We cannot find enough skilled tappers for the daily cut on our rubber plots. We want a tracked robot with an arm that drives from tree to tree and taps them, and we expect to build 20 a year.

1. Trees: trunks 150 to 200 mm thick. Each cut runs round half the girth, falls at about 25° and lies between 0.9 and 1.3 m above the ground.
2. Depth can be set from 3 to 5 mm and must follow the bark. A cut into the wood wounds the tree.
3. One cut takes no more than 30 s.
4. The cutter can be pushed into the bark with 50 N. A 100 N knock against the trunk does no damage.
5. The arm's end carries 5 kg and has an ISO 9409-1-50-4-M6 face, so that we can try other tools.
6. With the arm held within its outline, the vehicle is at most 1,050 mm long and 800 mm wide. It weighs at most 175 kg, for our loading ramps.
7. It drives at 0.8 m/s or more and climbs 20°. It presses on soft soil with no more than 15 kPa on average, and has 50 mm of clearance standing on level ground.
8. It finds its way under closed canopy, where satellite positioning fails.
9. It works four hours on a charge. One person can change the battery in the field with hand tools.
10. It stands rain, mud, latex and 35 °C.
11. It can be stopped by hand at the machine and from a distance. The arm must not drop when power fails.
12. Build cost is at most €35,000 each, and moulds, patterns and other one-off tooling at most €15,000 in all.

The designer's answer:

**Getting round the trunk**

The cut decides the layout. Half the girth of a 200 mm trunk is 314 mm, and at 25° the cutter must fall 146 mm on the way. The arm could carry a cutter round the tree by itself. With a 150 mm cutter head, the wrist would sweep a half circle almost 700 mm across, and all the joints would move while the blade is in the bark. I let the arm hold a toothed arc round the trunk instead, and a small carriage runs along it. The arm then only lowers the ring. A lift axis on the tool could do that too, but it would have to fit into the 1.7 kg that a 3.3 kg tool leaves of the payload.

A hinged ring would be stiffer, but it needs a latch, a drive and a joint that the rollers must cross. I choose an open rail of 228°. That covers 180° of travel plus the carriage's own length, and leaves a mouth of about 210 mm, so a 200 mm trunk passes with 5 mm on each side. I estimate that the free end gives 0.01 mm per newton. A drawn blade pulling 50 N would move it 0.5 mm. A rotary cutter of Ø22 takes thin chips instead: its motor's 0.048 N·m at 11 mm radius is only 4.4 N.

The carriage grips the rail's two ridges with eight flanged rollers. A worm gearmotor of 1 N·m turns an 18-tooth pinion against the rail's 148-tooth pitch. That gives 1 × 148/18 = 8.2 N·m round the trunk, or 82 N at 100 mm before friction, where the cut asks about 12 N. At 10 rpm the carriage moves 7.3°/s.

**Holding the depth**

No arm on a sprung vehicle places a blade to half a millimetre, so depth is measured from the bark itself. A round foot rides 38 mm below the cutter's axis, on the same slide. The cutter stands 4.5 mm proud of it, and sliding the foot's rod sets 2.5 to 6.5 mm. An M4 screw feeds the slide 40 mm. It pushes through a spring with 10 mm of float, which holds the foot on the bark with 13 to 21 N. If the bark resists harder, the float closes and the screw pushes solidly; I expect 80 N from it. The slide's stop ends its way 20 mm in from the middle, but the controller lets the nut go on to 30 mm, and the screw is 88 mm long to fill the nut there. If the nut stopped with the slide, the float would stay open on a 150 mm trunk, and only the spring would push, with about 18 N.

**What the arm carries**

The links are 408 and 376 mm long. I estimate that the stretched arm asks 60 N·m of the shoulder for its own weight, and 5 kg at the end face, 0.92 m out, adds 45. Three large joints have size 25 strain wave reducers (87 N·m rated, 200 peak), and three small ones have size 14 (10 and 35). The link tubes are Ø86 and Ø76 with 3 mm walls, chosen for stiffness: 105 N·m stresses the larger one to only 7 MPa.

Each joint has a spring-driven pin that blocks a star on the rotor shaft. In a large joint the star slips at 1.6 N·m, which is 160 N·m at the output. It holds the arm and spares the reducer if power fails at speed. Supply and data run through the hollow joints. The tool's cable stays outside, tied to both tubes, where it can be replaced.

**Soft ground**

The road wheels give each track 477 mm on the ground. At 175 kg and 15 kPa I need 120 mm of width, so I take a bought track of 150. Rigid wheels would be simpler, but a root under one of them would lift that whole side. Four sprung swing arms per side let the wheels rise 26 to 41 mm. The price is that the vehicle leans as the arm reaches out. The cutter's slide absorbs only 5 mm of that on the thinnest and thickest trunks, so the lean in a cut must be worked out, and the springs stiffened if it is more.

On a 20° slope 175 kg pulls back with 587 N. With a tenth of the weight as rolling drag, each track needs about 380 N, or 35 N·m at the sprocket's 91.5 mm. The 750 W gearmotors give 60 N·m. Their shafts run in separate bearings, so track pull stays out of the gearboxes.

The battery lies low in a welded steel hull, and most of the electronics stand above it in a box. At 48 V, two 750 W drives draw about 31 A; 24 V would double that and the copper with it. The box is acrylic on a steel tube frame, because the aerials work through it. The arm stands on steel bearers, not on the acrylic. A lidar on the deck finds the way between the rows, and a camera on the wrist looks at the trunk.

**Building twenty**

The tooling limit rules out die casting for 60 large and 60 small joint housings a year. They are sand cast in A356 round a core, then bored. That asks for 4 to 5 mm walls and machined seats. Joint caps are printed in nylon, so their slanted rims need no mould. Plates are laser cut from a few thicknesses, with threads and reamed holes made in jigs. The rail is turned as a whole ring and hobbed, and its mouth is milled out last. Tyres are the only rubber pieces that need moulds of our own, two simple ones. Reducers, frameless motors, dampers, tracks, profile rail and controllers are bought.

Each running gear is stacked on the bench and bolted to the hull. The track goes on with the idler set back, before the outer wheels, because its lugs can't pass them. Joints are built singly and joined from the base outward, and each cap comes off to reach its board.

**Against the brief**

1. Trunks: the slide covers 150 to 200 mm, but the ring must be well centred by camera and arm, which is to be tested. The foot reaches radii of 69.5 to 109.5 mm, so a 150 mm trunk may stand only 5 mm off centre. So may a 200 mm one, because the retracted cutter's tip stands at 105 mm. Slope: a fall of 138 mm gives 26° on a 180 mm trunk; the full 146 mm is to be tested. Height: met by geometry. At 1.3 m the wrist is 426 mm above the shoulder, and the links still reach 658 mm out.
2. Depth range met, 2.5 to 6.5 mm. How well it follows rough bark is to be tested. A degree of tilt between ring and trunk shifts the depth by 0.7 mm, which the arm must correct.
3. Met: 180° at 7.3°/s takes 25 s, and plunging in from close to the bark about 2 s more.
4. Push met by estimate, 80 N, except in the hardest case. That is a 150 mm trunk that stands 5 mm off centre and is cut 5 mm deep: the foot goes from 90 to 70 mm, which takes all 20 mm of the slide, and with 10 mm to close the float the nut needs all its 30 mm, with nothing to spare for tolerances. The slide's stop must move further in, and the screw grow with it. A push of 50 N takes J4 to about 19 N·m and J5 to 12, above their rating of 10 and below their peak, so it must be short. The knock puts 24 N·m on J5, and about 29 on J4 with the tool's weight, against peaks of 35. Met, with little to spare on J4.
5. Face met. The 5 kg is carried, but at full stretch J2 works above its rated torque and below peak, and so do J4 and J5 once the load's centre lies about 50 and 100 mm beyond the face. That pose is for short moves. In the cut J4 may reach 10.5 N·m, just over its rating, though its reducer bears 14 on average. Its life at that load is still to be worked out.
6. Met: 941 mm long, and 700 wide over the axle ends. Mass is estimated at 145 kg, to be weighed.
7. Speed met, 0.96 m/s. Pressure met, 9.9 kPa at 145 kg. Clearance met, 64 mm under the drain valves, though it shrinks as the wheels rise. The motors manage the slope; grip and stability there are to be tested.
8. To be tested.
9. The pack's 1.44 kWh allows 360 W on average for four hours, to be tested. The battery change is met with hand tools and a 14.5 kg pack, but it means ten cover screws, a plug and two pack screws.
10. To be tested. Every joint is sealed, but the arm has no drain if water does get in: its housings need drain plugs, which aren't in the model yet.
11. Met in the design: two stop buttons, a radio stop, and brakes on all six joints and both tracks. J2's brake holds 160 N·m, where the stretched arm with 5 kg asks 105.
12. Not costed, so neither limit is shown. Quotes are needed for the parts, the patterns of three castings, the two tyre moulds and the jigs. Sand casting, laser-cut plate, printed caps and bought drives serve it.

design.py (build123d, millimetres) builds the pieces and their assembly, and ends with product, the parts list, where each made piece names the folder of its shop programs. Part 1 of 5:

FILE: design.py
"""Tracked rubber-tapping robot: sprung track chassis, equipment box, six-axis arm and a ring tool with a rotary knife."""

from collections import defaultdict
from contextlib import contextmanager
from math import acos, atan2, cos, degrees, dist, hypot, pi, radians, sin, sqrt, tan
from types import SimpleNamespace as Sizes

from build123d import *


# ---------------------------------------------------------------- stock and standards
SHEET, THICK_SHEET, WALL_PLATE, PLATE, DISC_PLATE, HEAVY_PLATE = 1.9, 3.04, 4.76, 6.35, 7.94, 9.53
PITCH = {2: 0.4, 2.5: 0.45, 3: 0.5, 4: 0.7, 5: 0.8, 6: 1, 8: 1.25, 10: 1.5}
CLEAR = {2: 2.4, 2.5: 2.9, 3: 3.4, 4: 4.5, 5: 5.5, 6: 6.6, 8: 9, 10: 11}
CAP_HEAD = {2: (3.8, 1.5), 2.5: (4.5, 2), 3: (5.5, 2.5), 4: (7, 3), 5: (8.5, 4), 6: (10, 5), 8: (13, 6), 10: (16, 8)}  # ISO 4762: head, key
BUTTON_HEAD = {3: (5.7, 1.65, 2), 4: (7.6, 2.2, 2.5), 5: (9.5, 2.75, 3), 6: (10.5, 3.3, 4), 8: (14, 4.4, 5), 10: (17.5, 5.5, 6)}  # ISO 7380: head, height, key
SUNK_HEAD = 2.24  # ISO 10642: head over thread
NUT = {6: (10, 5.2), 8: (13, 6.8), 10: (16, 8.4)}  # ISO 4032: across flats, height
STANDOFF, CLINCH_HOLE = {3: (4.2, 3), 5: (7.1, 4)}, 6.4  # self-clinching standoffs: hole, length; the hole of a self-clinching nut M5
RIVET_NUT = Sizes(hole=6, head=9, high=1, long=10, thread=4.5, neck=4.7)  # blind rivet nut M4
GASKET = 1.5  # closed-cell foam, squeezed by a third
BEARING = {6700: (10, 15, 4), 6703: (17, 23, 4), 6802: (15, 24, 5), 6805: (25, 37, 7), 6900: (10, 22, 6), 6005: (25, 47, 12)}

# ---------------------------------------------------------------- hull; outlines are (y, z)
HULL_HALF = 175
HULL_INNER = HULL_HALF - WALL_PLATE
FLOOR_Z, ROOF_Z = 72, 316
TAIL_FOOT, TAIL_TOP, ROOF_REAR = (-476, FLOOR_Z), (-476, 226), (-338, ROOF_Z)
ROOF_FRONT, NOSE_TIP, NOSE_FOOT = (335, ROOF_Z), (402, 262), (258, FLOOR_Z)
HULL_BEND = 4
WINDOW_WIDE = 296  # service openings
COVER_WIDE, COVER_EDGE, COVER_SCREW_X = 346, 2, (163, 54.5)
COVERS = {  # from corner, to corner, screw rows along the face, opening along the face
    "Tail cover": (TAIL_FOOT, TAIL_TOP, (22, 80, 139), (34, 127)),
    "Rear slope cover": (TAIL_TOP, ROOF_REAR, (13, 80, 146), (24, 135)),
    "Front slope cover": (ROOF_FRONT, NOSE_TIP, (20, 68), (31, 57)),
    "Nose cover": (NOSE_TIP, NOSE_FOOT, (20, 118, 216), (34, 202)),
}
COVER_LIFT, SWITCH_LIFT = STANDOFF[5][1] - THICK_SHEET, STANDOFF[3][1] - SHEET  # covers are screwed down on their standoffs, not on the foam
SWITCH_PLATE, SWITCH_AT, SWITCH_SCREWS = (156, 92), (74, 83), (71.5, 39)
GAUGE_AT, GAUGE_CUT = (-25, 13), (46, 22)
BUTTON_AT, STOP_AT, CHARGE_AT, PANEL_HOLE = (-25, -22), (32, -24), (28, 16), 16.2
PANEL_SEAL, PANEL_LIFT = (19, 16, 1), 0.8  # under each button, socket and gland, and what it is squeezed to
SPARE_AT, SPARE_HOLE = (-124, 80), 5  # in the rear slope cover; a plug closes it, since the aerials work through the acrylic box
TRAY, TRAY_WINDOW, TRAY_SCREWS = (304, 570), (264, 530), (143, 250)
TRAY_SLOTS = [((100, 10), (56, 70)), ((0, -250), (80, 20))]  # cable ways into the hull: place, size
BATTERY, BATTERY_Y, BATTERY_FEET, BATTERY_TONGUES = (220, 300, 118), 95, (121, 135), (70, 48, 8)  # tongues: from the middle, wide, long
BATTERY_PLUG, BATTERY_SOCKET, BATTERY_POLES = (38, 22, 48), (84, 100, 20), (19, 8, 14)  # plug; socket in the front: across, high, deep; its contacts: apart, across, long
FOOT, BATTERY_RAIL, BATTERY_STOP, DRIVER_PLATE = 3, (270, 24), (220, 42), (280, 40)
RUNNER_X, RUNNER_Z, RUNNER_RAMP, BATTERY_HANDLE = 90, 104, (16, 2.5), (120, 36, 70)  # the pack slides level over the nose's sill; handle: wide, out, high
DRAINS, DRAIN_HOLE = [(0, -450), (0, 200)], 8
DRIVER, DRIVER_AT, DRIVER_WAYS = (100, 76, 40), (66, -110), 5

# ---------------------------------------------------------------- running gear; places are (y, z), offsets are from the track's middle
TRACK_X, TRACK_WIDE, BAND, CLEAT, CORD = 267, 150, 8, 10, 2
TRACK_LINKS, TRACK_PITCH, FIRST_LINK, LUG_HIGH, LUG_FROM, LUG_TO = 36, 57.5, 5, 15, 31, 46
DRIVE_LUG = Sizes(foot=24, tip=19, high=8.5, wide=15, play=1)  # the middle row, which the sprocket's teeth push
CROSS_BAR, CENTRE_PAD, PAD_POCKET = (7, 14), (26, 27), (4, 19, 3)  # bar: thick, and the ramp at its ends; pad and its pockets: along, across, deep
TREAD_BLOCK = Sizes(out=47, slant=36, long=40, narrow=9, wide=16, point=7, draft=12)
ROAD_D, ROLLER_D, IDLER_D, WHEEL_WIDE, WHEEL_BOSS = 104, 76, 128, 25, 8.5
TYRE, TYRE_EDGE, RIM_LIP, RIM_WALL = 5, 1, (1.5, 2), 2.5  # the tyre lies behind the rim's lip: under the tread, wide
WHEEL_FACE = WHEEL_BOSS + WHEEL_WIDE
NUT_SEAT, DISH_FLOOR, SPOKES, SPOKE_WIDE, SPOKE_FORK, SPOKE_CORNER = 30, 24, 5, 4, 20, 3.4
ROAD_Z = CLEAT + BAND + ROAD_D / 2
ARM_LONG, ARM_DROOP, ARM_PIN, ARM_END, ARM_WAIST = 173, 39, (59, 0), 20, 32
ARM_SWINGS = [(-10, 13), (-11, 16), (-11, 16), (-10, 13)]  # of each station from the ride height: down to the rebound stop, up to the bump stop
FRONT_LONG, FRONT_DROOP, FRONT_PIN = 148, 45, (68, -6)
FRONT_PIVOT = (304, ROAD_Z + FRONT_LONG * sin(radians(FRONT_DROOP)))  # all four road wheels stand on level ground
PIVOT_Z = ROAD_Z + ARM_LONG * sin(radians(ARM_DROOP))
PIVOTS = [(-143 + 167 * k, PIVOT_Z) for k in range(3)]
SHORT_STRUT, REAR_LEAN, FRONT_LEAN = 107, 146, 120  # springs of the end stations
TOP_ROLLERS, IDLER_AT, SPROCKET_AT = [(-321, 248), (-101, 257), (106, 257)], (347, 220), (-404, 139)
SPROCKET_PINS, SPROCKET_THICK, PIN_D, PIN_LONG, SPROCKET_HOLES = 10, 15.88, 24, 18, (52, 22)  # holes: from the middle, diameter
SPROCKET_R = round(SPROCKET_PINS * TRACK_PITCH / 2 / pi - CORD, 1)
PIN_CIRCLE = SPROCKET_R - PIN_D / 2
FRAME_OUT = 40
FRAME_IN = FRAME_OUT - PLATE
ARM_IN = 25.6
ARM_OUT = ARM_IN + PLATE
HUB_D, HUB_ARM_D, HUB_FRAME_D, HUB_BORE = 31, 28, 26, 18
TIE_D, TIE_BACK = 12, 27  # holds the two plates of a swing arm on their hub
AXLE_D, AXLE_MIDDLE, AXLE_HALF = 10, 13, 83
STUB_D, STUB_FOOT_D, STUB_THREAD, SLEEVE_D, BUSH = 16, 25, 23, 20, (20, 23, 11.5, 30, 1.5)
STRUT_PIN_D, SPACER_WALL, EYE_PLAY = 16, 2, 0.2  # play: on each side of a damper's eye
SLIP = 0.2  # play in laser-cut holes
PRESS, SPIGOT_PLAY, BAND_STRETCH = 0.01, 0.1, 0.025
DAMPER = Sizes(upper_eye=(28, SLEEVE_D), lower_eye=(24, STRUT_PIN_D), eye_wide=12, upper_seat=17, lower_seat=18.5, tube=18, boss=(12, 28), stud=10, rod=8, piston=(14, 6), gland=8)  # eyes: outside, sleeve
SPRING_D, COLLAR_HIGH = 34, 6
# At the ride height each spring carries its wheel's share of the weight, 160 to 190 N, and the pull of 300 N in the track.
# From there a wheel drops 22 to 24 and rises 33 to 41 (the front ones 17 and 26); the bump stops come in at about twice the weight, and the collars trim the height.
COILS = {  # wire, active coils, deflection at the ride height
    "Short spring": (5.3, 6.5, 13),  # 52 N/mm, 680 N
    "Spring": (5.5, 10, 12),  # 40 N/mm, 480 N
}
IDLER_TRAVEL, YOKE, YOKE_TIP, YOKE_SOCKET = 12, (42, 21, 45, 67), 10.5, 6  # each way; yoke: behind the idler, before it, high, wide
JACK_LONG, LOCKING_LONG, LOCKING_TIP = 70, 25, 3
BLOCK_Y, BLOCK, BLOCK_SCREWS = 270, (20, 62), 22
SIDE_OUTLINE = [(-341, 268, 19), (-341, 236, 19), (-306, 196, 20), (-242, 157, 3), (-222, 179, 5), (-178, 183, 5), (-160, 158, 6), (-128, 158, 6), (-107, 187, 5),
                (-11, 191, 5), (7, 158, 6), (39, 158, 6), (66, 192, 5), (155, 196, 5), (174, 158, 6), (206, 158, 6), (228, 187, 5), (272, 184, 5), (288, 154, 6),
                (320, 154, 6), (338, 190, 10), (384, 200, 15), (384, 240, 15), (320, 256, 30), (134, 256, 8), (118, 277, 12), (94, 277, 12), (78, 256, 8),
                (-73, 256, 8), (-89, 277, 12), (-113, 277, 12), (-129, 256, 8), (-290, 256, 8), (-304, 268, 10)]
SIDE_WINDOWS = [[(-244, 202), (-180, 202), (-160, 236), (-212, 236)], [(-118, 204), (-48, 207), (-62, 234)], [(-22, 213), (52, 213), (38, 239), (6, 239)],
                [(128, 214), (160, 214), (172, 238), (146, 238)], [(222, 209), (304, 209), (304, 231), (222, 231)]]
HOUSING_D, HOUSING_LONG, HOUSING_FLANGE, HOUSING_PILOT, HOUSING_SCREWS = 58, 62, (104, 8), 52, 43
SHAFT_FLANGE, SHAFT_PILOT, SHAFT_SCREWS, SHAFT_END, DRIVE_KEY = (68, 12), 30, 25, (22, 62), (6, 40)
GEARBOX, TRACK_MOTOR = (104, 100), (80, 180)

# ---------------------------------------------------------------- equipment box
BOX_HALF, BOX_END, DECK_Z, PANEL = 182, 330, 515, 5
PANEL_GAP = 1.5  # over the roof, so that the end panels pass the slope covers
TUBE, TUBE_WALL = 20, 2
SKIN = PANEL + RIVET_NUT.high  # the panels lie on the heads of the rivet nuts
RAIL_X, END_Y = BOX_HALF - SKIN - TUBE / 2, BOX_END - SKIN - TUBE / 2
LOW_Z, TOP_Z = ROOF_Z + TUBE / 2, DECK_Z - SKIN - TUBE / 2
MID_Z = (LOW_Z + TOP_Z) / 2
SIDE_SCREW_Y, END_SCREW_X = 134, 68
SEAL_WIDE = 18  # self-adhesive foam between frame and panels
ARM_Y, ARM_PLATE, ARM_PLATE_SCREWS, SPACER_D = 10, (250, 216), (100, 90), 15
LIDAR_Y, LIDAR_D, LIDAR_HIGH, LIDAR_PLATE, LIDAR_SCREW_X, LIDAR_PINS = 306, 103, 72, (216, 44), 85, 44.45
SCREEN, SCREEN_Y, SCREEN_SCREW_X = (176, 108, 40), -228, 25
DECK_STOP, DECK_GLANDS, ADAPTER_AT = (127, -269), [(-142, 136), (-104, 156), (-20, 180)], (146, -166)
SPLIT_GLAND = Sizes(at=(138, -237), thread=25, across=30, high=12, leads=((4, 5), (-4, 3)))  # its hole passes the HDMI plug; leads: from the middle, diameter
DECK_RESET = (-40, -150)
ADAPTER, DECK_MOUNT_AT, FERRITE, FERRITE_AT = (36, 56, 15), (108, -112), (12, 20), (176, -120, 535)
ADAPTER_END = (ADAPTER_AT[0], ADAPTER_AT[1] + ADAPTER[1] / 2)
END_PAD, END_PAD_AT = (32, 20, 1), (142, 496)  # on the rear panel
EQUIPMENT = {  # name: size, place on the tray, what it is, grams, finish
    "Arm controller": ((200, 150, 90), (-22, -160), "robot arm controller 48 V 20 A, CAN, with precharge and stop input", 2200, "grey paint"),
    "Computer": ((170, 120, 55), (-37, -12), "fanless computer 12 V 40 W, two isolated CAN ports, Ethernet, USB, HDMI, Wi-Fi with built-in aerial", 1300, "black paint"),
    "Vehicle controller": ((100, 64, 30), (-72, 94), "vehicle controller 24 V with CAN, gyroscope and stop input", 220, "blue paint"),
    "Converter 24 V": ((100, 64, 36), (-72, 166), "DC converter 48 V to 24 V 10 A, with a 5 A output fuse", 420, "aluminium"),
    "Converter 12 V": ((100, 64, 36), (-72, 238), "DC converter 48 V to 12 V 10 A", 420, "aluminium"),
    "Safety relay": ((76, 24, 90), (66, 72), "two-channel safety relay 24 V 6 A with monitored reset and feedback loop, two contacts 0.5 s delayed", 190, "yellow plastic"),
    "Main contactor": ((56, 42, 58), (66, 110), "DC contactor 48 V 100 A, coil 24 V with suppressor, and mirror contact", 260, "black plastic"),
    "Second contactor": ((56, 42, 58), (66, 157), "DC contactor 48 V 100 A, coil 24 V with suppressor, and mirror contact", 260, "black plastic"),
    "Fuse block": ((76, 30, 34), (66, 228), "fuse block 58 V with 80 A main fuse, two branch fuses and negative bar", 160, "red plastic"),
    "Drive fuses": ((70, 36, 34), (98, -55), "fuse block 58 V with four fuses: 25 A, 30 A, 30 A and 15 A", 130, "red plastic"),
    "Braking resistor": ((76, 26, 24), (66, 263), "braking resistor 5 ohm 100 W with chopper and thermal switch 120 C", 180, "brass"),
    "Precharge unit": ((76, 24, 40), (66, 195), "precharge module 58 V: relay, 47 ohm 50 W resistor, and 24 V coil output that closes at 95 % of the supply", 120, "grey plastic"),
    "Charge module": ((60, 34, 30), (92, -262), "charge module 58 V with 5 A fuse, blocking diode and interlock relay", 80, "grey plastic"),
    "Tool controller": ((60, 18, 60), (0, -275), "three-channel motor controller 24 V 3 A with CAN, current limits, encoder and limit inputs", 90, "black plastic"),
    "Radio receiver": ((60, 34, 70), (-92, -262), "safety radio receiver 24 V, CAN, two stop contacts, built-in aerial, sold with its hand transmitter", 160, "yellow plastic"),
}
EAR, WAYS = 7, {"Safety relay": 8, "Arm controller": 5, "Drive fuses": 5, "Computer": 7, "Vehicle controller": 5}  # from a case to its screws; terminals, where there are more than four

# ---------------------------------------------------------------- arm; a joint's heights run from its output face toward its cap
# tube: outside, bore; slip: fitted height and newtons of the brake's wave spring; clip: groove, thickness; core: a 48 V wire of the harness;
# phases: degrees between the motor's leads, and their diameter; sockets: plus, minus and CAN on the drive board
LARGE = Sizes(name="Large", d=118, axis=62, reach=78.5, top=140, rim=107, wall=5, branch=114, band=116, neck_d=110, neck=12, socket=100, hub_bore=82, screw=4, radial=(8, 12),
              reducer=110, ring=(12, 30), cover=(90, 38), output=85, output_screws=(35, 12, 12), ring_screws=(51, 12, 25), pilot=50, hollow=29, input=(42, 44), seal=105,
              stator=85, stack=(52, 75), winding=5.5, rotor=(51, 63), rotor_screws=(3, 17.75, 40), shaft_bore=20, tube=(18, 14), bearing=6805, tube_bearing=6703,
              floor=83, plate=90, post_r=47.5, post=20, star=(22, 17, THICK_SHEET), slip=(2, 220), clip=(22.9, 1.2), ring_d=36, window=(20, 46), notch=9, core=2.7, phases=(18, 2.4),
              sockets=((36, 16), (30, 22), (26, 7)),
              size=25, rated=87, peak=200, speed=150, motor="85 x 23, 48 V, 500 W, 2 N m at 2500 rpm, 13 A", grams=(850, 480, 170, 180, 330, 170))
SMALL = Sizes(name="Small", d=76, axis=45, reach=57.5, top=106, rim=74, wall=4, branch=74, band=76.4, neck_d=72, neck=10, socket=64, hub_bore=52, screw=3, radial=(6, 10),
              reducer=70, ring=(9, 23), cover=(54, 27), output=50, output_screws=(20, 8, 10), ring_screws=(31.75, 8, 20), pilot=28, hollow=14, input=(26, 30), seal=65,
              stator=50, stack=(34, 48), winding=4, rotor=(26, 35), rotor_screws=(2.5, 10.75, 25), shaft_bore=11.3, tube=(10.5, 7.5), bearing=6802, tube_bearing=6700,
              floor=54, plate=60, post_r=29, post=18, star=(14.5, 10.5, SHEET), slip=(1.5, 65), clip=(13.4, 1), ring_d=24, window=(14, 28), notch=8, core=2.1, phases=(25, 1.8),
              sockets=((23.5, 11), (19.5, 16), (17.5, 4.8)),
              size=14, rated=10, peak=35, speed=180, motor="50 x 14, 48 V, 130 W, 0.42 N m at 3000 rpm, 4.4 A", grams=(230, 130, 50, 62, 70, 42))
RIM_SLANT, GAP, HUB_FLANGE, CAP_WALL, BOARD, HEAD, ENCODER_HIGH = 14, 0.5, 5, 2.5, 1.6, (6, 6, 2.5), 6
POST_ANGLES, PLATE_ANGLES, BRAKE_ANGLE, LEAD_ANGLE, HEAD_ANGLE = (60, 180, 300), (30, 150, 270), 105, 230, 180
SOLENOID, SOLENOID_EAR, BRAKE_STROKE = (16, 10, 8), 7.5, 3
CAP_GAP, CAP_SCREW, TOP_POST, POST_THREAD, STAR_FLAT, BRAKE_WASHER = 1, 16, 12, 10, 0.7, 0.91
TUBE_LIP, RING_LIP, RING_SCREW = 1, 1, (2, 4)  # what the wire tube and the motor's encoder ring stop on; a ring's set screw
LEAD_HOLE, PAD_HOLE, BULLET, PLUGGED = 6, 2.15, (4.4, 3.5, 9), (14, 14, 8)  # gold plugs: outside, pin, high; plus, minus and CAN with their plugs on
MOTOR_PLUG, BRAKE_LEAD, BRAKE_LEAD_ANGLE = (7, 5), 1.2, BRAKE_ANGLE - 22  # plug: wide, high
CLOCKING, NECK_LAND, LINK_PIN, LINK_PIN_AT = 9, 1.5, 3, 6  # one screw of each neck stands this many degrees off, so that it fits one way only
GLIDE_RING, SEAL_GROOVE = (0.8, 2.4), (1.25, 3.75)  # the turning seal: wall and width of its PTFE ring; its groove in the hub, from and to
NECK_CORD, NECK_GROOVE = 1.5, (1.2, -0.8, -2.8)  # an O-ring closes each neck's joint line: its groove's depth, from and to
COLLAR_SEAL, CUP_SLEEVE = 1, 6.5  # the thin band under each collar; the length of the rubber sleeves under the camera's bracket
HOUSING_LIP, CAP_BEAD, CAP_FIELD = (0.8, 4.5), 1.2, (82, 70, 1.5)  # lip round the output end: proud, high; the large cap's raised field: foot, top, high
UPPER_ARM, FOREARM, FOREARM_BACK, FLANGE_REACH = 408, 376, 121.5, 94
UPPER_TUBE, FORE_TUBE, TUBE_SKIN, UPPER_END, FORE_END, COLLAR_LONG = 86, 76, 3, (105, 8, 30), (76, 3, 20), 18
ELBOW_REACH = 70
BASE_HIGH, FOOT_D, FOOT_HIGH, FOOT_SCREWS, BASE_PLUG_Z, BASE_PLUG_ANGLE = 57, 170, 19, 74, -25, 200
FOOT_SINK = (15, 3)
SOCKET_BOSS, PLUG_END, FLANGE_SOCKET_Z = 26, 88, -24
ISO_FLANGE = Sizes(d=63, circle=25, screw=6, recess=31.5, dowel=6)  # ISO 9409-1-50-4-M6
POSE = Sizes(base=116, shoulder=-98.5, elbow=70.5, wrist1=-30, wrist2=16, wrist3=0, carriage=158)
ARM_RANGE = 175
AT_TREE = {"J1": 2.3, "J2": 7.9, "J3": 19.5, "J4": 27.6, "J5": 2.3, "J6": 0}

# ---------------------------------------------------------------- ring tool; radii are from the trunk's axis, heights from the rail's middle
MODULE, RAIL_TEETH, PINION_TEETH, BACKLASH = 2, 148, 18, 0.15
RAIL_IN, RAIL_OUT, RAIL_HIGH, TEETH_HIGH, RAIL_ARC, RAIL_STOPS = 134, 142, 50, 20, 228, (8, 222)
RAIL_BODY, BODY_HIGH = (126, 144.5), 30  # between the two ridges that the rollers grip
BODY_END, BODY_RUN_OUT = 218, 20  # its inner side ends here, and leaves the mouth wide
CARRIAGE_RANGE = (25, 205)
TOOL_PLATE, TOOL_PLATE_THICK = 68, 12
FOOT_IN, FOOT_ARC, FOOT_LONG, FOOT_CORNER = 110, 22, 64, 7
FOOT_FACE, FOOT_RAMP = 118, (6, 17)  # on the plate it steps back, and leaves the mouth 210 wide
FOOT_SCREWS_AT, FOOT_PINS_AT, FOOT_PIN = ((-42, -26), (4.5, 17.5)), ((-52, -14), (8, 14)), (4, 16)  # along the plate, and degrees along the rail
FOOT_ROWS, FOOT_SUNK, FOOT_PIN_DEEP = (-8, 8), 0.5, 7
GUIDE_D, GUIDE_ANGLE, GUIDE_PLAY, CHEEK_Z, SENSOR_ANGLE, FLAG_BEYOND, FLAG = 14, 10, 0.1, 30, 3.5, 1.5, (4, 10)  # flag: a steel pin in the lower ridge, which a sensor sees
CARRIAGE_IN, CARRIAGE_OUT, UNDER_OUT, CARRIAGE_HALF = 112, 213, 209, 34
UNDER_CORNER = (20, 26)  # cut off the lower plate, for the driver's way to the feed post's screws
CHEEK, CHEEK_X, CHEEK_SCREWS = (25, 8), 173, 7
PINION_R = MODULE * (RAIL_TEETH + PINION_TEETH) / 2
SLIDE_RAIL, SLIDE_FROM, SLIDE_AT, FEED, SLIDE_BLOCK, BLOCK_HOLES = (110, 15, 15), 110, 169, 20, (57, 34, 28), 13
SLIDE_PITCH, SLIDE_SINK = 60, (7.5, 5.3)  # the M4 holes of a profile rail of size 15, ISO 12090-1
SLIDE_BODY, SLIDE_CAP, SLIDE_SCREW_AT, STOP_SLEEVE = 40, 6, (11, 19), (7, 4.3, 8)
SADDLE = [(-28, -25), (-16, -25), (-10, -19), (19, -19), (50, -9), (50, 9), (19, 19), (2, 33), (-28, 33)]  # from the middle of the slide's block
UPRIGHT, UPRIGHT_X, UPRIGHT_SCREWS = (50, 94), -22, 16
KNIFE_Z, KNIFE_MOTOR, KNIFE_SCREWS, KNIFE_D, KNIFE_OUT, CUT_DEPTH = 128, (36, 56), 14, 22, 58, 4.5
LIMITER_Z, LIMITER_ROD, LIMITER_HOLE, LIMITER_POST, LIMITER_POST_X = 90, (8, 126), 8.2, (12, 28), 43
LIMITER_FOOT = Sizes(d=24, face=12, ramp=3.5, thick=10, socket=5)
FEED_Y, FEED_DROP, FEED_POST_X, FEED_POST, FEED_POST_SCREWS, THRUST_BEARING = 26, 13.5, 200, (16, 25), 4.5, (4, 9, 4)  # the feed lies low on the far side of the slide
FEED_NUT = Sizes(d=17, thick=5, barrel=10, flat=6.8, play=0.2)
FEED_YOKE = Sizes(x=-29, wide=13, high=20, lug=4, hole=5, screws=(-15, -6))  # x: the spring's seat on the inner lug
FLOAT, FLOAT_SPRING = 10, Sizes(d=13, wire=1, coils=6, fitted=22, free=37)  # it presses the limiter's foot on the bark with 13 to 21 N
WORM_BOX, WORM_END, WORM_SCREWS, WORM_SHAFT, WORM_MOTOR = (32, 46, 24), 14.5, (9, 16.5), 14, (23, 31, 10)  # worm gear motor 46 x 32; motor: diameter, long, and its encoder
BRACKET_WIDE, BRACKET_LOW, BRACKET_HIGH, BRACKET_SHELF, WRIST_CAMERA, CAMERA_PLUG = 70, 23, 66, 42, (52, 36, 22), (14, 7, 11)

UP, DOWN = (Align.CENTER, Align.CENTER, Align.MIN), (Align.CENTER, Align.CENTER, Align.MAX)


# ================================================================ sketches and features that many pieces use
def polar(r, angle, about=(0, 0)):
    return about[0] + r * cos(radians(angle)), about[1] + r * sin(radians(angle))


def heading(a, b):
    return degrees(atan2(b[1] - a[1], b[0] - a[0]))


def corners(x, y):
    return [(i * x, j * y) for i in (-1, 1) for j in (-1, 1)]


def circle_of(r, count, start=0):
    return [polar(r, start + 360 * k / count) for k in range(count)]


def outline(points, radius=0):
    """A closed outline through (x, y) or (x, y, corner radius)."""
    with BuildSketch() as sketch:
        with BuildLine():
            Polyline(*[p[:2] for p in points], close=True)
        make_face()
        for p in points:
            if r := p[2] if len(p) > 2 else radius:
                fillet(sketch.vertices().sort_by_distance((p[0], p[1], 0))[0], r)
    face = sketch.face()
    return face if face.normal_at().Z > 0 else -face


def section(*points):
    """Half the section of a turned piece, through (diameter, z) or (diameter, z, chamfer)."""
    spots, path = [Vector(p[0] / 2, p[1]) for p in points], []
    for k, (p, spot) in enumerate(zip(points, spots)):
        ways = [(spots[(k + step) % len(spots)] - spot).normalized() for step in (-1, 1)]
        path += [spot + way * p[2] for way in ways] if len(p) > 2 else [spot]
    return Plane.XZ * outline([(p.X, p.Y) for p in path])


def rod(d, z0, z1, mode=Mode.ADD):
    with Locations((0, 0, min(z0, z1))):
        Cylinder(d / 2, abs(z1 - z0), align=UP, mode=mode)


def hole(d, depth):
    """Down from each place."""
    Cylinder(d / 2, depth, align=DOWN, mode=Mode.SUBTRACT)


def tapped(size, depth):
    """A blind thread, and its drill three pitches deeper."""
    hole(size, depth)
    hole(round(size - PITCH[size], 1), depth + 3 * PITCH[size])


def countersunk(size, depth, sunk=0):
    """Clearance and seat for an ISO 10642 screw whose head lies this far under the face."""
    hole(CLEAR[size], depth)
    mouth = SUNK_HEAD * size / 2 + sunk + GAP
    with Locations((0, 0, GAP)):
        Cone(CLEAR[size] / 2, mouth, mouth - CLEAR[size] / 2, align=DOWN, mode=Mode.SUBTRACT)


def at(points, z=0, flip=False):
    """Places on a level, looking up or down."""
    return [Pos(x, y, z) * Rot(180 * flip, 0, 0) for x, y in points]


def radially(r, z, angles):
    return [Rot(0, 0, a) * Pos(r, 0, z) * Rot(0, 90, 0) for a in angles]


def folded(path, thickness, radius):
    """The section of a bent sheet; its outer face runs through path, and the metal lies to the right of it."""
    turns = [heading(a, b) for a, b in zip(path, path[1:])]
    halves = [((b - a + 180) % 360 - 180) / 2 for a, b in zip(turns, turns[1:])]
    inner = [polar(thickness / cos(radians(h)), a + h - 90, p) for p, a, h in zip(path[1:], turns, halves)]
    return outline([path[0], *[(*p, radius + thickness) for p in path[1:-1]], path[-1], polar(thickness, turns[-1] - 90, path[-1]),
                    *[(*p, radius) for p in inner[::-1]], polar(thickness, turns[0] - 90, path[0])])


def gear_outline(teeth, first=0, count=None):
    """The face of a gear with involute teeth at 20 degrees; tooth 0 stands on x."""
    pitch_r = MODULE * teeth / 2
    base, root, tip = pitch_r * cos(radians(20)), pitch_r - 1.25 * MODULE, pitch_r + MODULE
    involute = lambda r: degrees(tan(acos(base / r)) - acos(base / r))
    half = lambda r: degrees((pi * MODULE / 2 - BACKLASH) / 2 / pitch_r) + involute(pitch_r) - involute(max(r, base))
    low, edges = max(base, root), []
    for k in range(first, first + (count or teeth)):
        middle = 360 * k / teeth
        for side in (-1, 1):
            flank = [polar(r, middle + side * half(r)) for r in (low, (low + tip) / 2, tip)]
            edges.append(Edge.make_three_point_arc(*flank))
            if low > root:
                edges.append(Edge.make_line(polar(root, middle + side * half(low)), flank[0]))
        edges.append(Edge.make_line(polar(tip, middle - half(tip)), polar(tip, middle + half(tip))))
        edges.append(Edge.make_line(polar(root, middle + half(low)), polar(root, middle + 360 / teeth - half(low))))
    return Face(Wire(edges))


def ring(outside, inside, z0, z1, edge=0):
    with BuildPart() as piece:
        rod(outside, z0, z1)
        if inside:
            rod(inside, z0, z1, Mode.SUBTRACT)
        if edge:
            chamfer(piece.edges().filter_by(GeomType.CIRCLE), edge)
    return piece.part


# ================================================================ standard parts
def key_socket(across, z, depth):
    extrude(Pos(0, 0, z) * outline(circle_of(across / sqrt(3), 6)), amount=-depth, mode=Mode.SUBTRACT)


def make_cap_screw(d, length):
    head, key = CAP_HEAD[d]
    with BuildPart() as screw:
        revolve(section((0, -length), (d, -length, 0.12 * d), (d, 0), (head, 0), (head, d, 0.1 * d), (0, d)))
        key_socket(key, d, 0.55 * d)
    return screw.part


def make_button_screw(d, length):
    head, high, key = BUTTON_HEAD[d]
    with BuildPart() as screw:
        with BuildSketch(Plane.XZ):
            with BuildLine():
                Polyline((0.8 * key, high), (0, high), (0, -length), (0.38 * d, -length), (d / 2, 0.12 * d - length), (d / 2, 0), (head / 2, 0), (head / 2, 0.15 * high))
                RadiusArc((head / 2, 0.15 * high), (0.8 * key, high), -0.6 * head)
            make_face()
        revolve()
        key_socket(key, high, 0.65 * high)
    return screw.part


def make_sunk_screw(d, length, head=None):
    head = head or SUNK_HEAD * d
    with BuildPart() as screw:
        revolve(section((0, -length), (d, -length, 0.1 * d), (d, (d - head) / 2), (head, 0), (0, 0)))
        key_socket(BUTTON_HEAD.get(d, BUTTON_HEAD[6])[2], 0, 0.44 * d)
    return screw.part


def make_set_screw(d, length):
    with BuildPart() as screw:
        revolve(section((0, -length), (d, -length, 0.12 * d), (d, 0), (0, 0)))
        key_socket(d / 2, 0, d / 2)
    return screw.part


def make_hexagon_screw(d, length):
    with BuildPart() as screw:
        extrude(outline(circle_of(NUT[d][0] / sqrt(3), 6)), amount=0.64 * d)
        revolve(section((0, -length), (d, -length, 0.06 * d), (d, 0), (0, 0)))
    return screw.part


def make_nut(d, locking=False):
    across, high = NUT[d]
    with BuildPart() as nut:
        extrude(outline(circle_of(across / sqrt(3), 6)), amount=high)
        if locking:
            revolve(section((d, high), (across - 1, high), (across - 1, high + 0.3 * d, 0.1 * d), (d, high + 0.3 * d)))
        Hole(d / 2)
    return nut.part


def make_diamond_pin(d, long, head):
    """Its head is relieved along x, toward the round pin that it goes with, and bears on two lands."""
    with BuildPart() as pin:
        revolve(section((0, 0), (d + 2 * PRESS, 0, d / 10), (d + 2 * PRESS, long - head), (d, long - head), (d, long, d / 10), (0, long)))
        with BuildSketch(Plane.XY.offset(long)):
            Circle(d)
            add(outline([(0.35 * d, 0), (0, 0.65 * d), (-0.35 * d, 0), (0, -0.65 * d)]), mode=Mode.SUBTRACT)
        extrude(amount=-head, mode=Mode.SUBTRACT)
    return pin.part


def make_wing_screw():
    with BuildPart() as screw:
        revolve(section((0, -16), (4, -16, 0.5), (4, 0), (8, 0), (6.5, 5), (0, 5)))
        extrude(Plane.XZ * outline([(-3, 1), (3, 1), (11, 5, 2), (10, 11, 2), (2, 4.5), (-2, 4.5), (-10, 11, 2), (-11, 5, 2)]), amount=1, both=True)
    return screw.part


def make_clinch_nut():
    with BuildPart() as nut:
        revolve(section((5, -0.9), (CLINCH_HOLE, -0.9), (CLINCH_HOLE, 0), (8.7, 0), (8.7, 2), (5, 2)))
    return nut.part


def make_clinch_standoff(d):
    return ring(STANDOFF[d][0], d, 0, STANDOFF[d][1])


def make_rivet_nut():
    n = RIVET_NUT  # its neck folds to a collar behind the wall when it is set; here it is straight
    with BuildPart() as nut:
        revolve(section((n.neck, n.high), (n.head, n.high), (n.head, 0), (n.hole, 0), (n.hole, -n.long, 0.4), (4, -n.long), (4, n.thread - n.long), (n.neck, n.thread - n.long)))
    return nut.part


def make_bearing_ring(number, outer):
    # a sealed ball bearing, as two rings without balls and seals
    bore, outside, wide = BEARING[number]
    parting = bore + 0.32 * (outside - bore)
    with BuildPart() as race:
        if outer:
            revolve(section((parting + 0.1, 0), (outside, 0, 0.3), (outside, wide, 0.3), (parting + 0.1, wide)))
        else:
            revolve(section((bore, 0, 0.3), (parting, 0), (parting, wide), (bore, wide, 0.3)))
    return race.part


def make_o_ring(bore, cord):
    with BuildPart() as seal:
        Torus((bore + cord) / 2, cord / 2)
    return seal.part


def make_standoff(j, long):
    with BuildPart() as post:
        extrude(outline(circle_of(CAP_HEAD[j.screw][0] / sqrt(3), 6, 30)), amount=long)
        rod(j.screw, 0, -j.screw - 2)
        rod(j.screw, long, long - POST_THREAD, Mode.SUBTRACT)
    return post.part


def make_thin_nut(d, across, high):
    with BuildPart() as nut:
        extrude(outline(circle_of(across / sqrt(3), 6, 30)), amount=high)
        Hole(d / 2)
    return nut.part


def make_stop_button():
    with BuildPart() as button:
        revolve(section((0, -30), (14, -30), (14, -12), (16, -12), (16, 0), (21, 0), (21, 6, 1), (13, 6), (13, 12), (0, 12)))
    return button.part


def make_stop_mushroom():
    with BuildPart() as knob:
        revolve(section((0, 12), (20, 12), (26, 16), (26, 24, 2), (0, 25)))
    return knob.part


def make_push_button():
    with BuildPart() as button:
        revolve(section((0, -26), (14, -26), (14, -14), (16, -14), (16, 0), (20, 0), (20, 2, 0.8), (13, 2), (13, 1.2), (12, 1.2), (12, 2), (0, 2)))
    return button.part


def make_charge_socket():
    with BuildPart() as socket:
        revolve(section((0, -18), (14, -18), (14, -12), (16, -12), (16, 0), (21, 0), (21, 3), (23, 3), (23, 12, 1), (7, 12), (7, 14), (0, 14)))
        with Locations((0, 0, 4)), PolarLocations(12.2, 12):  # grip of the dust cap
            Cylinder(1.5, 8, align=UP, mode=Mode.SUBTRACT)
    return socket.part


def make_gland():
    with BuildPart() as gland:
        extrude(outline(circle_of(19 / sqrt(3), 6)), amount=4)
        revolve(section((0, -12), (16, -12), (16, 7), (20, 7), (20, 19, 3), (0, 19)))
        Hole(5)
    return gland.part


def make_split_gland():
    """Its halves close round the screen's two leads, each in its own slit seal; here they are one solid"""
    g = SPLIT_GLAND
    with BuildPart() as gland:
        extrude(outline(circle_of(g.across / sqrt(3), 6, 30)), amount=4)
        revolve(section((0, -12), (g.thread, -12, 0.5), (g.thread, g.high, 3), (0, g.high)))
        for x, d in g.leads:
            with Locations((x, 0)):
                Hole(d / 2)
    return gland.part


def make_gauge():
    wide, high = GAUGE_CUT
    with BuildPart() as gauge:
        Box(wide + 6, high + 6, 2.5, align=UP)
        Box(wide - 0.4, high - 0.4, 16, align=DOWN)
        extrude(Plane.XZ * outline([(-wide / 2 - 0.5, -SHEET), (wide / 2 + 0.5, -SHEET), (wide / 2 - 0.3, -8), (0.3 - wide / 2, -8)]), amount=3, both=True)  # catches
        with Locations((0, 0, 2.5)):
            Box(wide - 2, high - 2, 1, align=DOWN, mode=Mode.SUBTRACT)
    return gauge.part


def terminal_x(long, k, ways=4):
    """Terminals count from the left."""
    return (k - (ways + 1) / 2) * (long - 28) / (ways - 1)


def make_case(size, ways=4, finned=False):
    """A bought electrical unit: a case with two screw ears, and a row of terminals on top."""
    long, wide, high = size
    with BuildPart() as case:
        extrude(outline([(-long / 2, -wide / 2), (long / 2, -wide / 2), (long / 2, wide / 2), (-long / 2, wide / 2)], 3), amount=high)
        Box(long + 4 * EAR - 2, 14, FOOT, align=UP)
        with Locations(*at([(-long / 2 - EAR, 0), (long / 2 + EAR, 0)], FOOT)):
            hole(CLEAR[4], FOOT)
        with Locations((0, 0, high)):
            Box(long - 16, 12, 8, align=UP)
            with Locations(*[(terminal_x(long, k + 1, ways), 0, 8) for k in range(ways)]):
                hole(5 if long > 50 else 3, 3)
            if finned:
                with Locations((0, -wide / 4 - 3), (0, wide / 4 + 3)), GridLocations(10, 0, int(long / 10) - 1, 1):
                    Box(5, wide / 2 - 12, 6, align=DOWN, mode=Mode.SUBTRACT)
    return case.part


# ================================================================ hull
def hull_face(name):
    """The face under a cover: origin at its first corner, x across the hull, y along the face, z outward."""
    a, b = COVERS[name][:2]
    return Pos(0, *a) * Rot(heading(a, b), 0, 0)


def cover_screws(name):
    rows = COVERS[name][2]
    return [(side * x, y) for y in rows for x in COVER_SCREW_X for side in (-1, 1) if x == COVER_SCREW_X[0] or y in (rows[0], rows[-1])]


def opening(name):
    start, end = COVERS[name][3]
    return Pos(0, (start + end) / 2) * rounded(WINDOW_WIDE, end - start, 8)


def open_for(name):
    extrude(hull_face(name) * opening(name), amount=-THICK_SHEET, mode=Mode.SUBTRACT)
    with Locations(hull_face(name)), Locations(*cover_screws(name)):
        hole(STANDOFF[5][0], THICK_SHEET)


def rounded(wide, long, radius):
    return outline([(-wide / 2, -long / 2), (wide / 2, -long / 2), (wide / 2, long / 2), (-wide / 2, long / 2)], radius)


def on_arm(pivot, droop, point):
    """Where a point of a swing arm lies."""
    return polar(hypot(*point), 180 + droop + heading((0, 0), point), pivot)


STATIONS = [Sizes(pivot=p, droop=ARM_DROOP, long=ARM_LONG, pin=on_arm(p, ARM_DROOP, ARM_PIN)) for p in PIVOTS]
STATIONS.append(Sizes(pivot=FRONT_PIVOT, droop=FRONT_DROOP, long=FRONT_LONG, pin=on_arm(FRONT_PIVOT, FRONT_DROOP, FRONT_PIN)))
ANCHORS = [polar(SHORT_STRUT, REAR_LEAN, STATIONS[0].pin), PIVOTS[0], PIVOTS[1], polar(SHORT_STRUT, FRONT_LEAN, STATIONS[3].pin)]
STUBS = [ANCHORS[0], *PIVOTS, ANCHORS[3]]
ROAD_WHEELS = [on_arm(s.pivot, s.droop, (s.long, 0)) for s in STATIONS]
FRONT_ROLLER = (47, 21)  # on the front swing arm
LOW_ROLLER = on_arm(FRONT_PIVOT, FRONT_DROOP, FRONT_ROLLER)
STATION_SPRINGS, STATION_DAMPERS = ["Short spring", "Spring", "Spring", "Short spring"], ["Rear damper", "Damper", "Damper", "Front damper"]
DRIVE_SCREWS = circle_of(HOUSING_SCREWS, 4, 45)
TRAY_HOLES = [*corners(*TRAY_SCREWS), (-TRAY_SCREWS[0], 0), (TRAY_SCREWS[0], 0)]
BATTERY_HOLES = [(-BATTERY_FEET[0], 0), (BATTERY_FEET[0], 0)]
DRIVER_HOLES = [(side * DRIVER_AT[0] + way * (DRIVER[0] / 2 + EAR), 0) for side in (-1, 1) for way in (-1, 1)]
SEAMS = (2.7, 3.2)  # the roof stops this short of the pan's outer edges: open corners for the welds
ROOF_PATH = [polar(SEAMS[0], heading(TAIL_TOP, ROOF_REAR), TAIL_TOP), ROOF_REAR, ROOF_FRONT, polar(SEAMS[1], heading(NOSE_TIP, ROOF_FRONT), NOSE_TIP)]
PAN_PATH = [NOSE_TIP, NOSE_FOOT, TAIL_FOOT, TAIL_TOP]


FLOOR = FLOOR_Z + THICK_SHEET
BATTERY_BACK, BATTERY_FEET_Y = BATTERY_Y - BATTERY[1] / 2 - GAP, BATTERY_Y + BATTERY_FEET[1]


def make_hull_side():
    with BuildPart() as side:
        with BuildSketch():
            add(outline([(*TAIL_FOOT, 7), (*NOSE_FOOT, 7), (*NOSE_TIP, 2), (*ROOF_FRONT, 7), (*ROOF_REAR, 7), (*TAIL_TOP, 2)]))
            with Locations(*STUBS):
                Circle(CLEAR[10] / 2, mode=Mode.SUBTRACT)
            with Locations(SPROCKET_AT):
                Circle((HOUSING_PILOT + SLIP) / 2, mode=Mode.SUBTRACT)
                with Locations(*DRIVE_SCREWS):
                    Circle(CLEAR[8] / 2, mode=Mode.SUBTRACT)
        extrude(amount=WALL_PLATE)
    return side.part


def make_hull_pan():
    with BuildPart() as pan:
        extrude(Plane.YZ * folded(PAN_PATH, THICK_SHEET, HULL_BEND), amount=HULL_INNER, both=True)
        open_for("Nose cover")
        open_for("Tail cover")
        with Locations(*at(DRAINS, FLOOR)):
            hole(DRAIN_HOLE, THICK_SHEET)
    return pan.part


def make_hull_roof():
    with BuildPart() as roof:
        extrude(Plane.YZ * folded(ROOF_PATH, THICK_SHEET, HULL_BEND), amount=HULL_INNER, both=True)
        open_for("Rear slope cover")
        open_for("Front slope cover")
        extrude(Pos(0, 0, ROOF_Z) * rounded(*TRAY_WINDOW, 10), amount=-THICK_SHEET, mode=Mode.SUBTRACT)
        with Locations(*at(TRAY_HOLES, ROOF_Z)):
            hole(CLINCH_HOLE, THICK_SHEET)
    return roof.part


def make_floor_bar(size, thickness, holes, d):
    """Welded in, so that no screw goes through the floor."""
    with BuildPart() as bar:
        with BuildSketch():
            RectangleRounded(*size, 3)
            with Locations(*holes):
                Circle(d / 2, mode=Mode.SUBTRACT)
        extrude(amount=thickness)
    return bar.part


def make_battery_stop():
    """It stands on the floor, and the battery's tongues go into it."""
    x, wide, long = BATTERY_TONGUES
    with BuildPart() as stop:
        with BuildSketch():
            add(outline([(-BATTERY_STOP[0] / 2, 0), (BATTERY_STOP[0] / 2, 0), (BATTERY_STOP[0] / 2, BATTERY_STOP[1], 4), (-BATTERY_STOP[0] / 2, BATTERY_STOP[1], 4)]))
            with Locations(*[(side * x, RUNNER_Z - FLOOR + FOOT / 2 - GAP) for side in (-1, 1)]):
                RectangleRounded(wide + 8, FOOT + 4 * GAP, 1, mode=Mode.SUBTRACT)
        extrude(amount=WALL_PLATE)
    return stop.part


def make_battery_runner():
    """From the stop to the nose's sill, with a ramp there and a notch for the rail that the pack is screwed to."""
    slope, (ramp, drop) = radians(heading(NOSE_FOOT, NOSE_TIP)), RUNNER_RAMP
    foot = NOSE_FOOT[0] - THICK_SHEET * tan(slope / 2)
    tip = foot + (RUNNER_Z - drop - FLOOR) / tan(slope)
    with BuildPart() as runner:
        with BuildSketch():
            add(outline([(BATTERY_BACK, FLOOR), (foot, FLOOR, 2 * HULL_BEND), (tip, RUNNER_Z - drop), (tip - ramp, RUNNER_Z), (BATTERY_BACK, RUNNER_Z)]))
            with Locations((BATTERY_FEET_Y, RUNNER_Z)):
                Rectangle(BATTERY_RAIL[1] + 2 * SLIP, 2 * HEAVY_PLATE, mode=Mode.SUBTRACT)
        extrude(amount=WALL_PLATE / 2, both=True)
    return runner.part


def make_drain_valve():
    """Its lips let water out and keep mud out; here they are a round spout"""
    with BuildPart() as valve:
        revolve(section((4, 0.8), (11, 0.8), (11, 0), (DRAIN_HOLE, 0), (DRAIN_HOLE, -THICK_SHEET), (13, -THICK_SHEET), (13, -THICK_SHEET - 1.5), (7, -THICK_SHEET - 1.5), (3, -11), (1, -11), (4, -THICK_SHEET)))
    return valve.part


def make_blanking_plug():
    with BuildPart() as plug:
        revolve(section((0, 0.6), (SPARE_HOLE + 1.5, 0.6), (SPARE_HOLE + 1.5, 0), (SPARE_HOLE, 0), (SPARE_HOLE, -SHEET), (SPARE_HOLE + 1.5, -SHEET), (SPARE_HOLE - 1, -SHEET - 2), (0, -SHEET - 2)))
    return plug.part

SWITCH_HOLES = [(i * SWITCH_SCREWS[0], j * SWITCH_SCREWS[1]) for i in (-1, 0, 1) for j in (-1, 1)]


def cover_outline(name):
    long = dist(*COVERS[name][:2])
    return Pos(0, long / 2) * rounded(COVER_WIDE, long - 2 * COVER_EDGE, 3)


def switch_window():
    with BuildSketch() as window:
        RectangleRounded(SWITCH_PLATE[0] - 30, SWITCH_PLATE[1] - 20, 4)
        with Locations((0, -SWITCH_SCREWS[1]), (0, SWITCH_SCREWS[1])):
            Circle(8, mode=Mode.SUBTRACT)
    return window.face()


def make_gasket(edge, window, holes, d):
    with BuildPart() as gasket:
        with BuildSketch():
            add(edge)
            add(window, mode=Mode.SUBTRACT)
            with Locations(*holes):
                Circle((STANDOFF[d][0] + GAP) / 2, mode=Mode.SUBTRACT)
        extrude(amount=GASKET)
    return gasket.part


def make_cover_gasket(name):
    return make_gasket(cover_outline(name), opening(name), cover_screws(name), 5)


def make_switch_gasket():
    return make_gasket(rounded(*SWITCH_PLATE, 4), switch_window(), SWITCH_HOLES, 3)


def make_cover(name):
    with BuildPart() as cover:
        with BuildSketch():
            add(cover_outline(name))
            with Locations(*cover_screws(name)):
                Circle(CLEAR[5] / 2, mode=Mode.SUBTRACT)
            if name == "Rear slope cover":
                with Locations(SPARE_AT):
                    Circle(SPARE_HOLE / 2, mode=Mode.SUBTRACT)
                with Locations(SWITCH_AT):
                    add(switch_window(), mode=Mode.SUBTRACT)
                    with Locations(*SWITCH_HOLES):
                        Circle(STANDOFF[3][0] / 2, mode=Mode.SUBTRACT)
        extrude(amount=SHEET)
    return cover.part


def make_switch_plate():
    with BuildPart() as plate:
        with BuildSketch():
            RectangleRounded(*SWITCH_PLATE, 4)
            with Locations(*SWITCH_HOLES):
                Circle(CLEAR[3] / 2, mode=Mode.SUBTRACT)
            with Locations(BUTTON_AT, STOP_AT, CHARGE_AT):
                Circle(PANEL_HOLE / 2, mode=Mode.SUBTRACT)
            with Locations(GAUGE_AT):
                Rectangle(*GAUGE_CUT, mode=Mode.SUBTRACT)
        extrude(amount=SHEET)
    return plate.part


def ears(name):
    size, (x, y) = EQUIPMENT[name][:2]
    return [(x + way * (size[0] / 2 + EAR), y) for way in (-1, 1)]


def make_tray():
    """It carries the heat of the units into the hull."""
    with BuildPart() as tray:
        with BuildSketch():
            RectangleRounded(*TRAY, 6)
            with Locations(*TRAY_HOLES):
                Circle(CLEAR[5] / 2, mode=Mode.SUBTRACT)
            with Locations(*[p for name in EQUIPMENT for p in ears(name)]):
                Circle(2, mode=Mode.SUBTRACT)
            for place, size in TRAY_SLOTS:
                with Locations(place):
                    RectangleRounded(*size, 8, mode=Mode.SUBTRACT)
        extrude(amount=PLATE)
    return tray.part


def make_edge_trim(k):
    wide, long = TRAY_SLOTS[k][1]
    with BuildPart() as trim:
        extrude(rounded(wide, long, 8), amount=PLATE)
        for z in (-1, PLATE):
            extrude(Pos(0, 0, z) * rounded(wide + 5, long + 5, 10.5), amount=1)
        extrude(Pos(0, 0, -1) * rounded(wide - 2, long - 2, 7), amount=PLATE + 2, mode=Mode.SUBTRACT)
    return trim.part


BATTERY_PORT = Pos(BATTERY_SOCKET[0], BATTERY[1] / 2 - BATTERY_SOCKET[2], BATTERY_SOCKET[1]) * Rot(-90, 0, 0)


def make_battery():
    """All its contacts lie in one sunk socket beside the handle."""
    long, wide, high = BATTERY
    with BuildPart() as pack:
        extrude(rounded(long, wide, 8), amount=high)
        extrude(Pos(0, BATTERY_FEET[1]) * rounded(2 * BATTERY_FEET[0] + 16, BATTERY_RAIL[1], 4), amount=FOOT)
        with Locations(*at([(x, BATTERY_FEET[1]) for x, y in BATTERY_HOLES], FOOT)):
            hole(CLEAR[6], FOOT)
        x, across, out = BATTERY_TONGUES
        tongue = outline([(-wide / 2, 0), (-wide / 2, FOOT), (-wide / 2 - out + 3, FOOT), (-wide / 2 - out, 1.5), (-wide / 2 - out, 0)])
        for side in (-1, 1):
            extrude(Plane.YZ.offset(side * x) * tongue, amount=across / 2, both=True)
        span, out, z = BATTERY_HANDLE
        with BuildSketch(Plane.XY.offset(z)):
            with Locations((0, wide / 2)):
                RectangleRounded(span, 2 * out, 14)
                RectangleRounded(span - 16, 2 * out - 16, 6, mode=Mode.SUBTRACT)
        extrude(amount=6, both=True)
        with Locations(BATTERY_PORT):
            Box(BATTERY_PLUG[0] + 2 * SLIP, BATTERY_PLUG[1] + 2 * SLIP, BATTERY_SOCKET[2], align=UP, mode=Mode.SUBTRACT)
            with GridLocations(BATTERY_POLES[0], 0, 2, 1):
                Cylinder(BATTERY_POLES[1] / 2 + PRESS, BATTERY_POLES[2], align=UP)
    return pack.part


def make_battery_plug():
    """Its key, and the four small contacts for switch and charger, aren't drawn"""
    with BuildPart() as plug:
        Box(*BATTERY_PLUG, align=UP)
        chamfer(plug.edges(), 1)
        with Locations(Rot(180, 0, 0)), GridLocations(BATTERY_POLES[0], 0, 2, 1):
            hole(BATTERY_POLES[1], BATTERY_POLES[2] + 1)
    return plug.part


# ================================================================ running gear
BLOCK_HOLES_AT = [(BLOCK_Y, IDLER_AT[1] + way * BLOCK_SCREWS) for way in (-1, 1)]


def make_side_plate():
    with BuildPart() as plate:
        with BuildSketch():
            add(outline(SIDE_OUTLINE))
            for window in SIDE_WINDOWS:
                add(outline(window, 4), mode=Mode.SUBTRACT)
            with Locations(*STUBS, FRONT_PIVOT):
                Circle((STUB_D + SLIP) / 2, mode=Mode.SUBTRACT)
            with Locations(*TOP_ROLLERS):
                Circle((HUB_FRAME_D + SLIP) / 2, mode=Mode.SUBTRACT)
            with Locations(IDLER_AT):
                SlotCenterToCenter(2 * IDLER_TRAVEL, HUB_FRAME_D + SLIP, mode=Mode.SUBTRACT)
            with Locations(*BLOCK_HOLES_AT):
                Circle(CLEAR[6] / 2, mode=Mode.SUBTRACT)
        extrude(amount=PLATE / 2, both=True)
    return plate.part


def make_swing_arm(front=False):
    long, pin = (FRONT_LONG, FRONT_PIN) if front else (ARM_LONG, ARM_PIN)
    with BuildPart() as arm:
        with BuildSketch() as blank:
            with Locations((long / 2, 0)):
                Rectangle(long, ARM_WAIST)
            with Locations((0, 0), (long, 0), *[FRONT_ROLLER] * front):
                Circle(ARM_END)
            fillet(blank.vertices().filter_by(lambda v: abs(abs(v.Y) - ARM_WAIST / 2) < 0.01), 6)
            Circle(BUSH[1] / 2, mode=Mode.SUBTRACT)
            with Locations((long, 0), *[FRONT_ROLLER] * front):
                Circle((HUB_ARM_D + SLIP) / 2, mode=Mode.SUBTRACT)
            with Locations(pin):
                Circle((8 + SLIP) / 2, mode=Mode.SUBTRACT)
            with Locations((long - TIE_BACK, 0)):
                Circle(CLEAR[6] / 2, mode=Mode.SUBTRACT)
            with Locations((long - 48, 0)) if front else Locations((long - 56, 0)):
                SlotOverall(22 if front else 40, 7, mode=Mode.SUBTRACT)
            if not front:
                with Locations((36, 0), (84, 0)):
                    Circle(3.5, mode=Mode.SUBTRACT)
        extrude(amount=PLATE / 2, both=True)
    return arm.part


def make_arm_tie():
    with BuildPart() as tie:
        revolve(section((0, -ARM_IN), (TIE_D, -ARM_IN, 0.5), (TIE_D, ARM_IN, 0.5), (0, ARM_IN)))
        with Locations(Pos(0, 0, ARM_IN), Pos(0, 0, -ARM_IN) * Rot(180, 0, 0)):
            tapped(6, 13)
    return tie.part


def strut_length(k, swing=0):
    s = STATIONS[k]
    return dist(ANCHORS[k], polar(dist(s.pivot, s.pin), heading(s.pivot, s.pin) - swing, s.pivot))


def damper_travel(k):
    """From the ride height: out to the rebound stop, and in to the bump stop."""
    return [round(abs(strut_length(k) - strut_length(k, swing)), 1) for swing in ARM_SWINGS[k]]


def damper_eye(outside, sleeve, reach):
    """It turns on its sleeve; the strut runs along z."""
    with BuildPart() as eye:
        with BuildSketch(Plane.YZ):
            Circle(outside / 2)
            Rectangle(0.8 * outside, reach, align=(Align.CENTER, Align.MIN))
            Circle(sleeve / 2 + 0.05, mode=Mode.SUBTRACT)
        extrude(amount=DAMPER.eye_wide / 2, both=True)
    return eye.part


def make_damper(k):
    """At full droop its piston meets the gland, and at full bump the rod's boss the buffer on the tube's end; buffer, bushes, valves and oil aren't drawn"""
    d, (rebound, bump) = DAMPER, damper_travel(k)
    end = strut_length(k) - d.boss[1] - bump
    floor = end - d.gland - d.piston[1] - rebound - bump - 2
    with BuildPart() as body:
        revolve(section((0, d.upper_seat - 4), (SPRING_D, d.upper_seat - 4, 1), (SPRING_D, d.upper_seat), (d.tube, d.upper_seat), (d.tube, end, 0.5), (d.rod + 0.06, end), (d.rod + 0.06, end - d.gland),
                        (d.piston[0] + 0.06, end - d.gland), (d.piston[0] + 0.06, floor), (0, floor)))
        add(damper_eye(*d.upper_eye, d.upper_seat - 4))
    return body.part


def make_damper_rod(k):
    d = DAMPER
    piston = d.boss[1] + sum(damper_travel(k)) + d.gland
    with BuildPart() as plunger:
        revolve(section((0, d.boss[0]), (d.tube, d.boss[0], 0.6), (d.tube, d.boss[1], 0.5), (d.rod, d.boss[1]), (d.rod, piston), (d.piston[0], piston), (d.piston[0], piston + d.piston[1]), (0, piston + d.piston[1])))
        rod(d.stud, d.boss[0], d.boss[0] + d.stud + 3, Mode.SUBTRACT)
    return plunger.part


def make_damper_eye():
    """It is screwed into the rod, with threadlocker, once spring and collar are on."""
    d = DAMPER
    with BuildPart() as eye:
        add(damper_eye(*d.lower_eye, d.boss[0]))
        rod(d.stud, d.boss[0], d.boss[0] + d.stud)
    return eye.part


def make_spring_collar():
    with BuildPart() as collar:
        add(ring(SPRING_D, DAMPER.tube, DAMPER.lower_seat - COLLAR_HIGH, DAMPER.lower_seat, 0.3))
        with PolarLocations(SPRING_D / 2, 6):  # for a hook spanner
            Box(4, 4, 2 * SPRING_D, mode=Mode.SUBTRACT)
    return collar.part


def make_strut_pin():
    """One piece from plate to plate: it takes the cross bolt's 16 kN on 120 mm2, and bends with 200 MPa under the robot's whole weight on one wheel."""
    return ring(STRUT_PIN_D, 8 + SLIP, -ARM_IN, ARM_IN, 0.3)


def make_eye_spacer(pin, end):
    """It keeps a damper's eye in the middle of its pin, and carries none of the screw's preload."""
    return ring(pin + 2 * SPACER_WALL, pin + SLIP, DAMPER.eye_wide / 2 + EYE_PLAY, end, 0.3)


def make_spring(name):
    fitted = strut_length(STATION_SPRINGS.index(name)) - DAMPER.upper_seat - DAMPER.lower_seat
    return ring(SPRING_D, SPRING_D - 2 * COILS[name][0], 0, fitted)  # the room that its coils take


def make_hub():
    seat, wide = BEARING[6900][1] - PRESS, BEARING[6900][2]
    half = [(HUB_BORE, FRAME_OUT - wide), (seat, FRAME_OUT - wide), (seat, FRAME_OUT, 0.3), (HUB_FRAME_D, FRAME_OUT, 0.5), (HUB_FRAME_D, FRAME_IN), (HUB_ARM_D, FRAME_IN, 0.3),
            (HUB_ARM_D, ARM_IN), (HUB_D, ARM_IN, 0.5)]
    with BuildPart() as hub:
        revolve(section(*half, *[(d, -z, *c) for d, z, *c in half[::-1]]))
    return hub.part


def make_axle():
    shoulder = FRAME_OUT - BEARING[6900][2]
    with BuildPart() as axle:
        half = [(AXLE_MIDDLE, shoulder, 0.3), (AXLE_D + PRESS, shoulder), (AXLE_D + PRESS, FRAME_OUT - 0.3), (AXLE_D, FRAME_OUT), (AXLE_D, AXLE_HALF, 1), (0, AXLE_HALF)]
        revolve(section(*half, *[(d, -z, *c) for d, z, *c in half[::-1]]))
    return axle.part


def wheel_section(d, floor, slope, tyre=0):
    """The boss bears on the bearing's inner ring; the outer face is dished down to floor."""
    face, back = d - 2 * RIM_LIP[0] * bool(tyre), WHEEL_FACE - RIM_LIP[1]
    rim = [(d - 2 * tyre, WHEEL_BOSS, 0.6), *[(d - 2 * tyre, back), (face, back)] * bool(tyre), (face, WHEEL_FACE, 0.6)]
    return section((AXLE_D + 0.1, 0, 0.3), (AXLE_MIDDLE + 0.5, 0), (AXLE_MIDDLE + 0.5, 1), (22, 5), (22, WHEEL_BOSS), *rim, (face - 6, WHEEL_FACE),
                   (face - 6 - 2 * slope, floor), (AXLE_D + 0.1, floor, 0.3))


def spoked_section(d):
    return wheel_section(d, NUT_SEAT, 0.29 * d, TYRE)


def spoke_windows(d):
    """The openings between five forked spokes."""
    rim, fork = d / 2 - TYRE - RIM_WALL, 0.24 * d
    with BuildSketch() as windows:
        Circle(rim)
        Circle(0.125 * d, mode=Mode.SUBTRACT)
        with PolarLocations(0, SPOKES):
            SlotCenterPoint((fork / 2, 0), (fork, 0), SPOKE_WIDE, mode=Mode.SUBTRACT)
            for end in (polar(rim + 1, SPOKE_FORK), polar(rim + 1, -SPOKE_FORK)):
                SlotCenterPoint(((fork + end[0]) / 2, end[1] / 2), end, SPOKE_WIDE - 0.5, mode=Mode.SUBTRACT)
    return [offset(offset(face, -SPOKE_CORNER, kind=Kind.ARC), SPOKE_CORNER, kind=Kind.ARC) for face in windows.faces()]


def make_spoked_wheel(d):
    windows = spoke_windows(d)
    with BuildPart() as wheel:
        revolve(spoked_section(d))
        for window in windows:
            extrude(window, amount=WHEEL_FACE, dir=(0, 0, 1), mode=Mode.SUBTRACT)
    return wheel.part


def make_tyre(d):
    """Solid rubber of 70 Shore A, vulcanised onto the rim."""
    low, high = WHEEL_BOSS + 1, WHEEL_FACE - RIM_LIP[1]
    with BuildPart() as tyre:
        revolve(Plane.XZ * outline([(d / 2 - TYRE, low), (d / 2, low, TYRE_EDGE), (d / 2, high, TYRE_EDGE), (d / 2 - TYRE, high)]))
    return tyre.part


def make_roller():
    with BuildPart() as roller:
        revolve(wheel_section(ROLLER_D, DISH_FLOOR, 6))
    return roller.part


def make_roller_collar():
    return ring(22, AXLE_D + 0.2, DISH_FLOOR, NUT_SEAT, 0.5)


STUB_FOOT = HULL_HALF - TRACK_X


def make_stub_axle():
    with BuildPart() as stub:
        revolve(section((0, STUB_FOOT), (STUB_FOOT_D, STUB_FOOT, 0.5), (STUB_FOOT_D, -FRAME_OUT, 0.5), (STUB_D, -FRAME_OUT), (STUB_D, FRAME_OUT - GAP, 0.5), (0, FRAME_OUT - GAP)))
        with Locations(Pos(0, 0, FRAME_OUT - GAP), Pos(0, 0, STUB_FOOT) * Rot(180, 0, 0)):
            tapped(10, STUB_THREAD)
    return stub.part
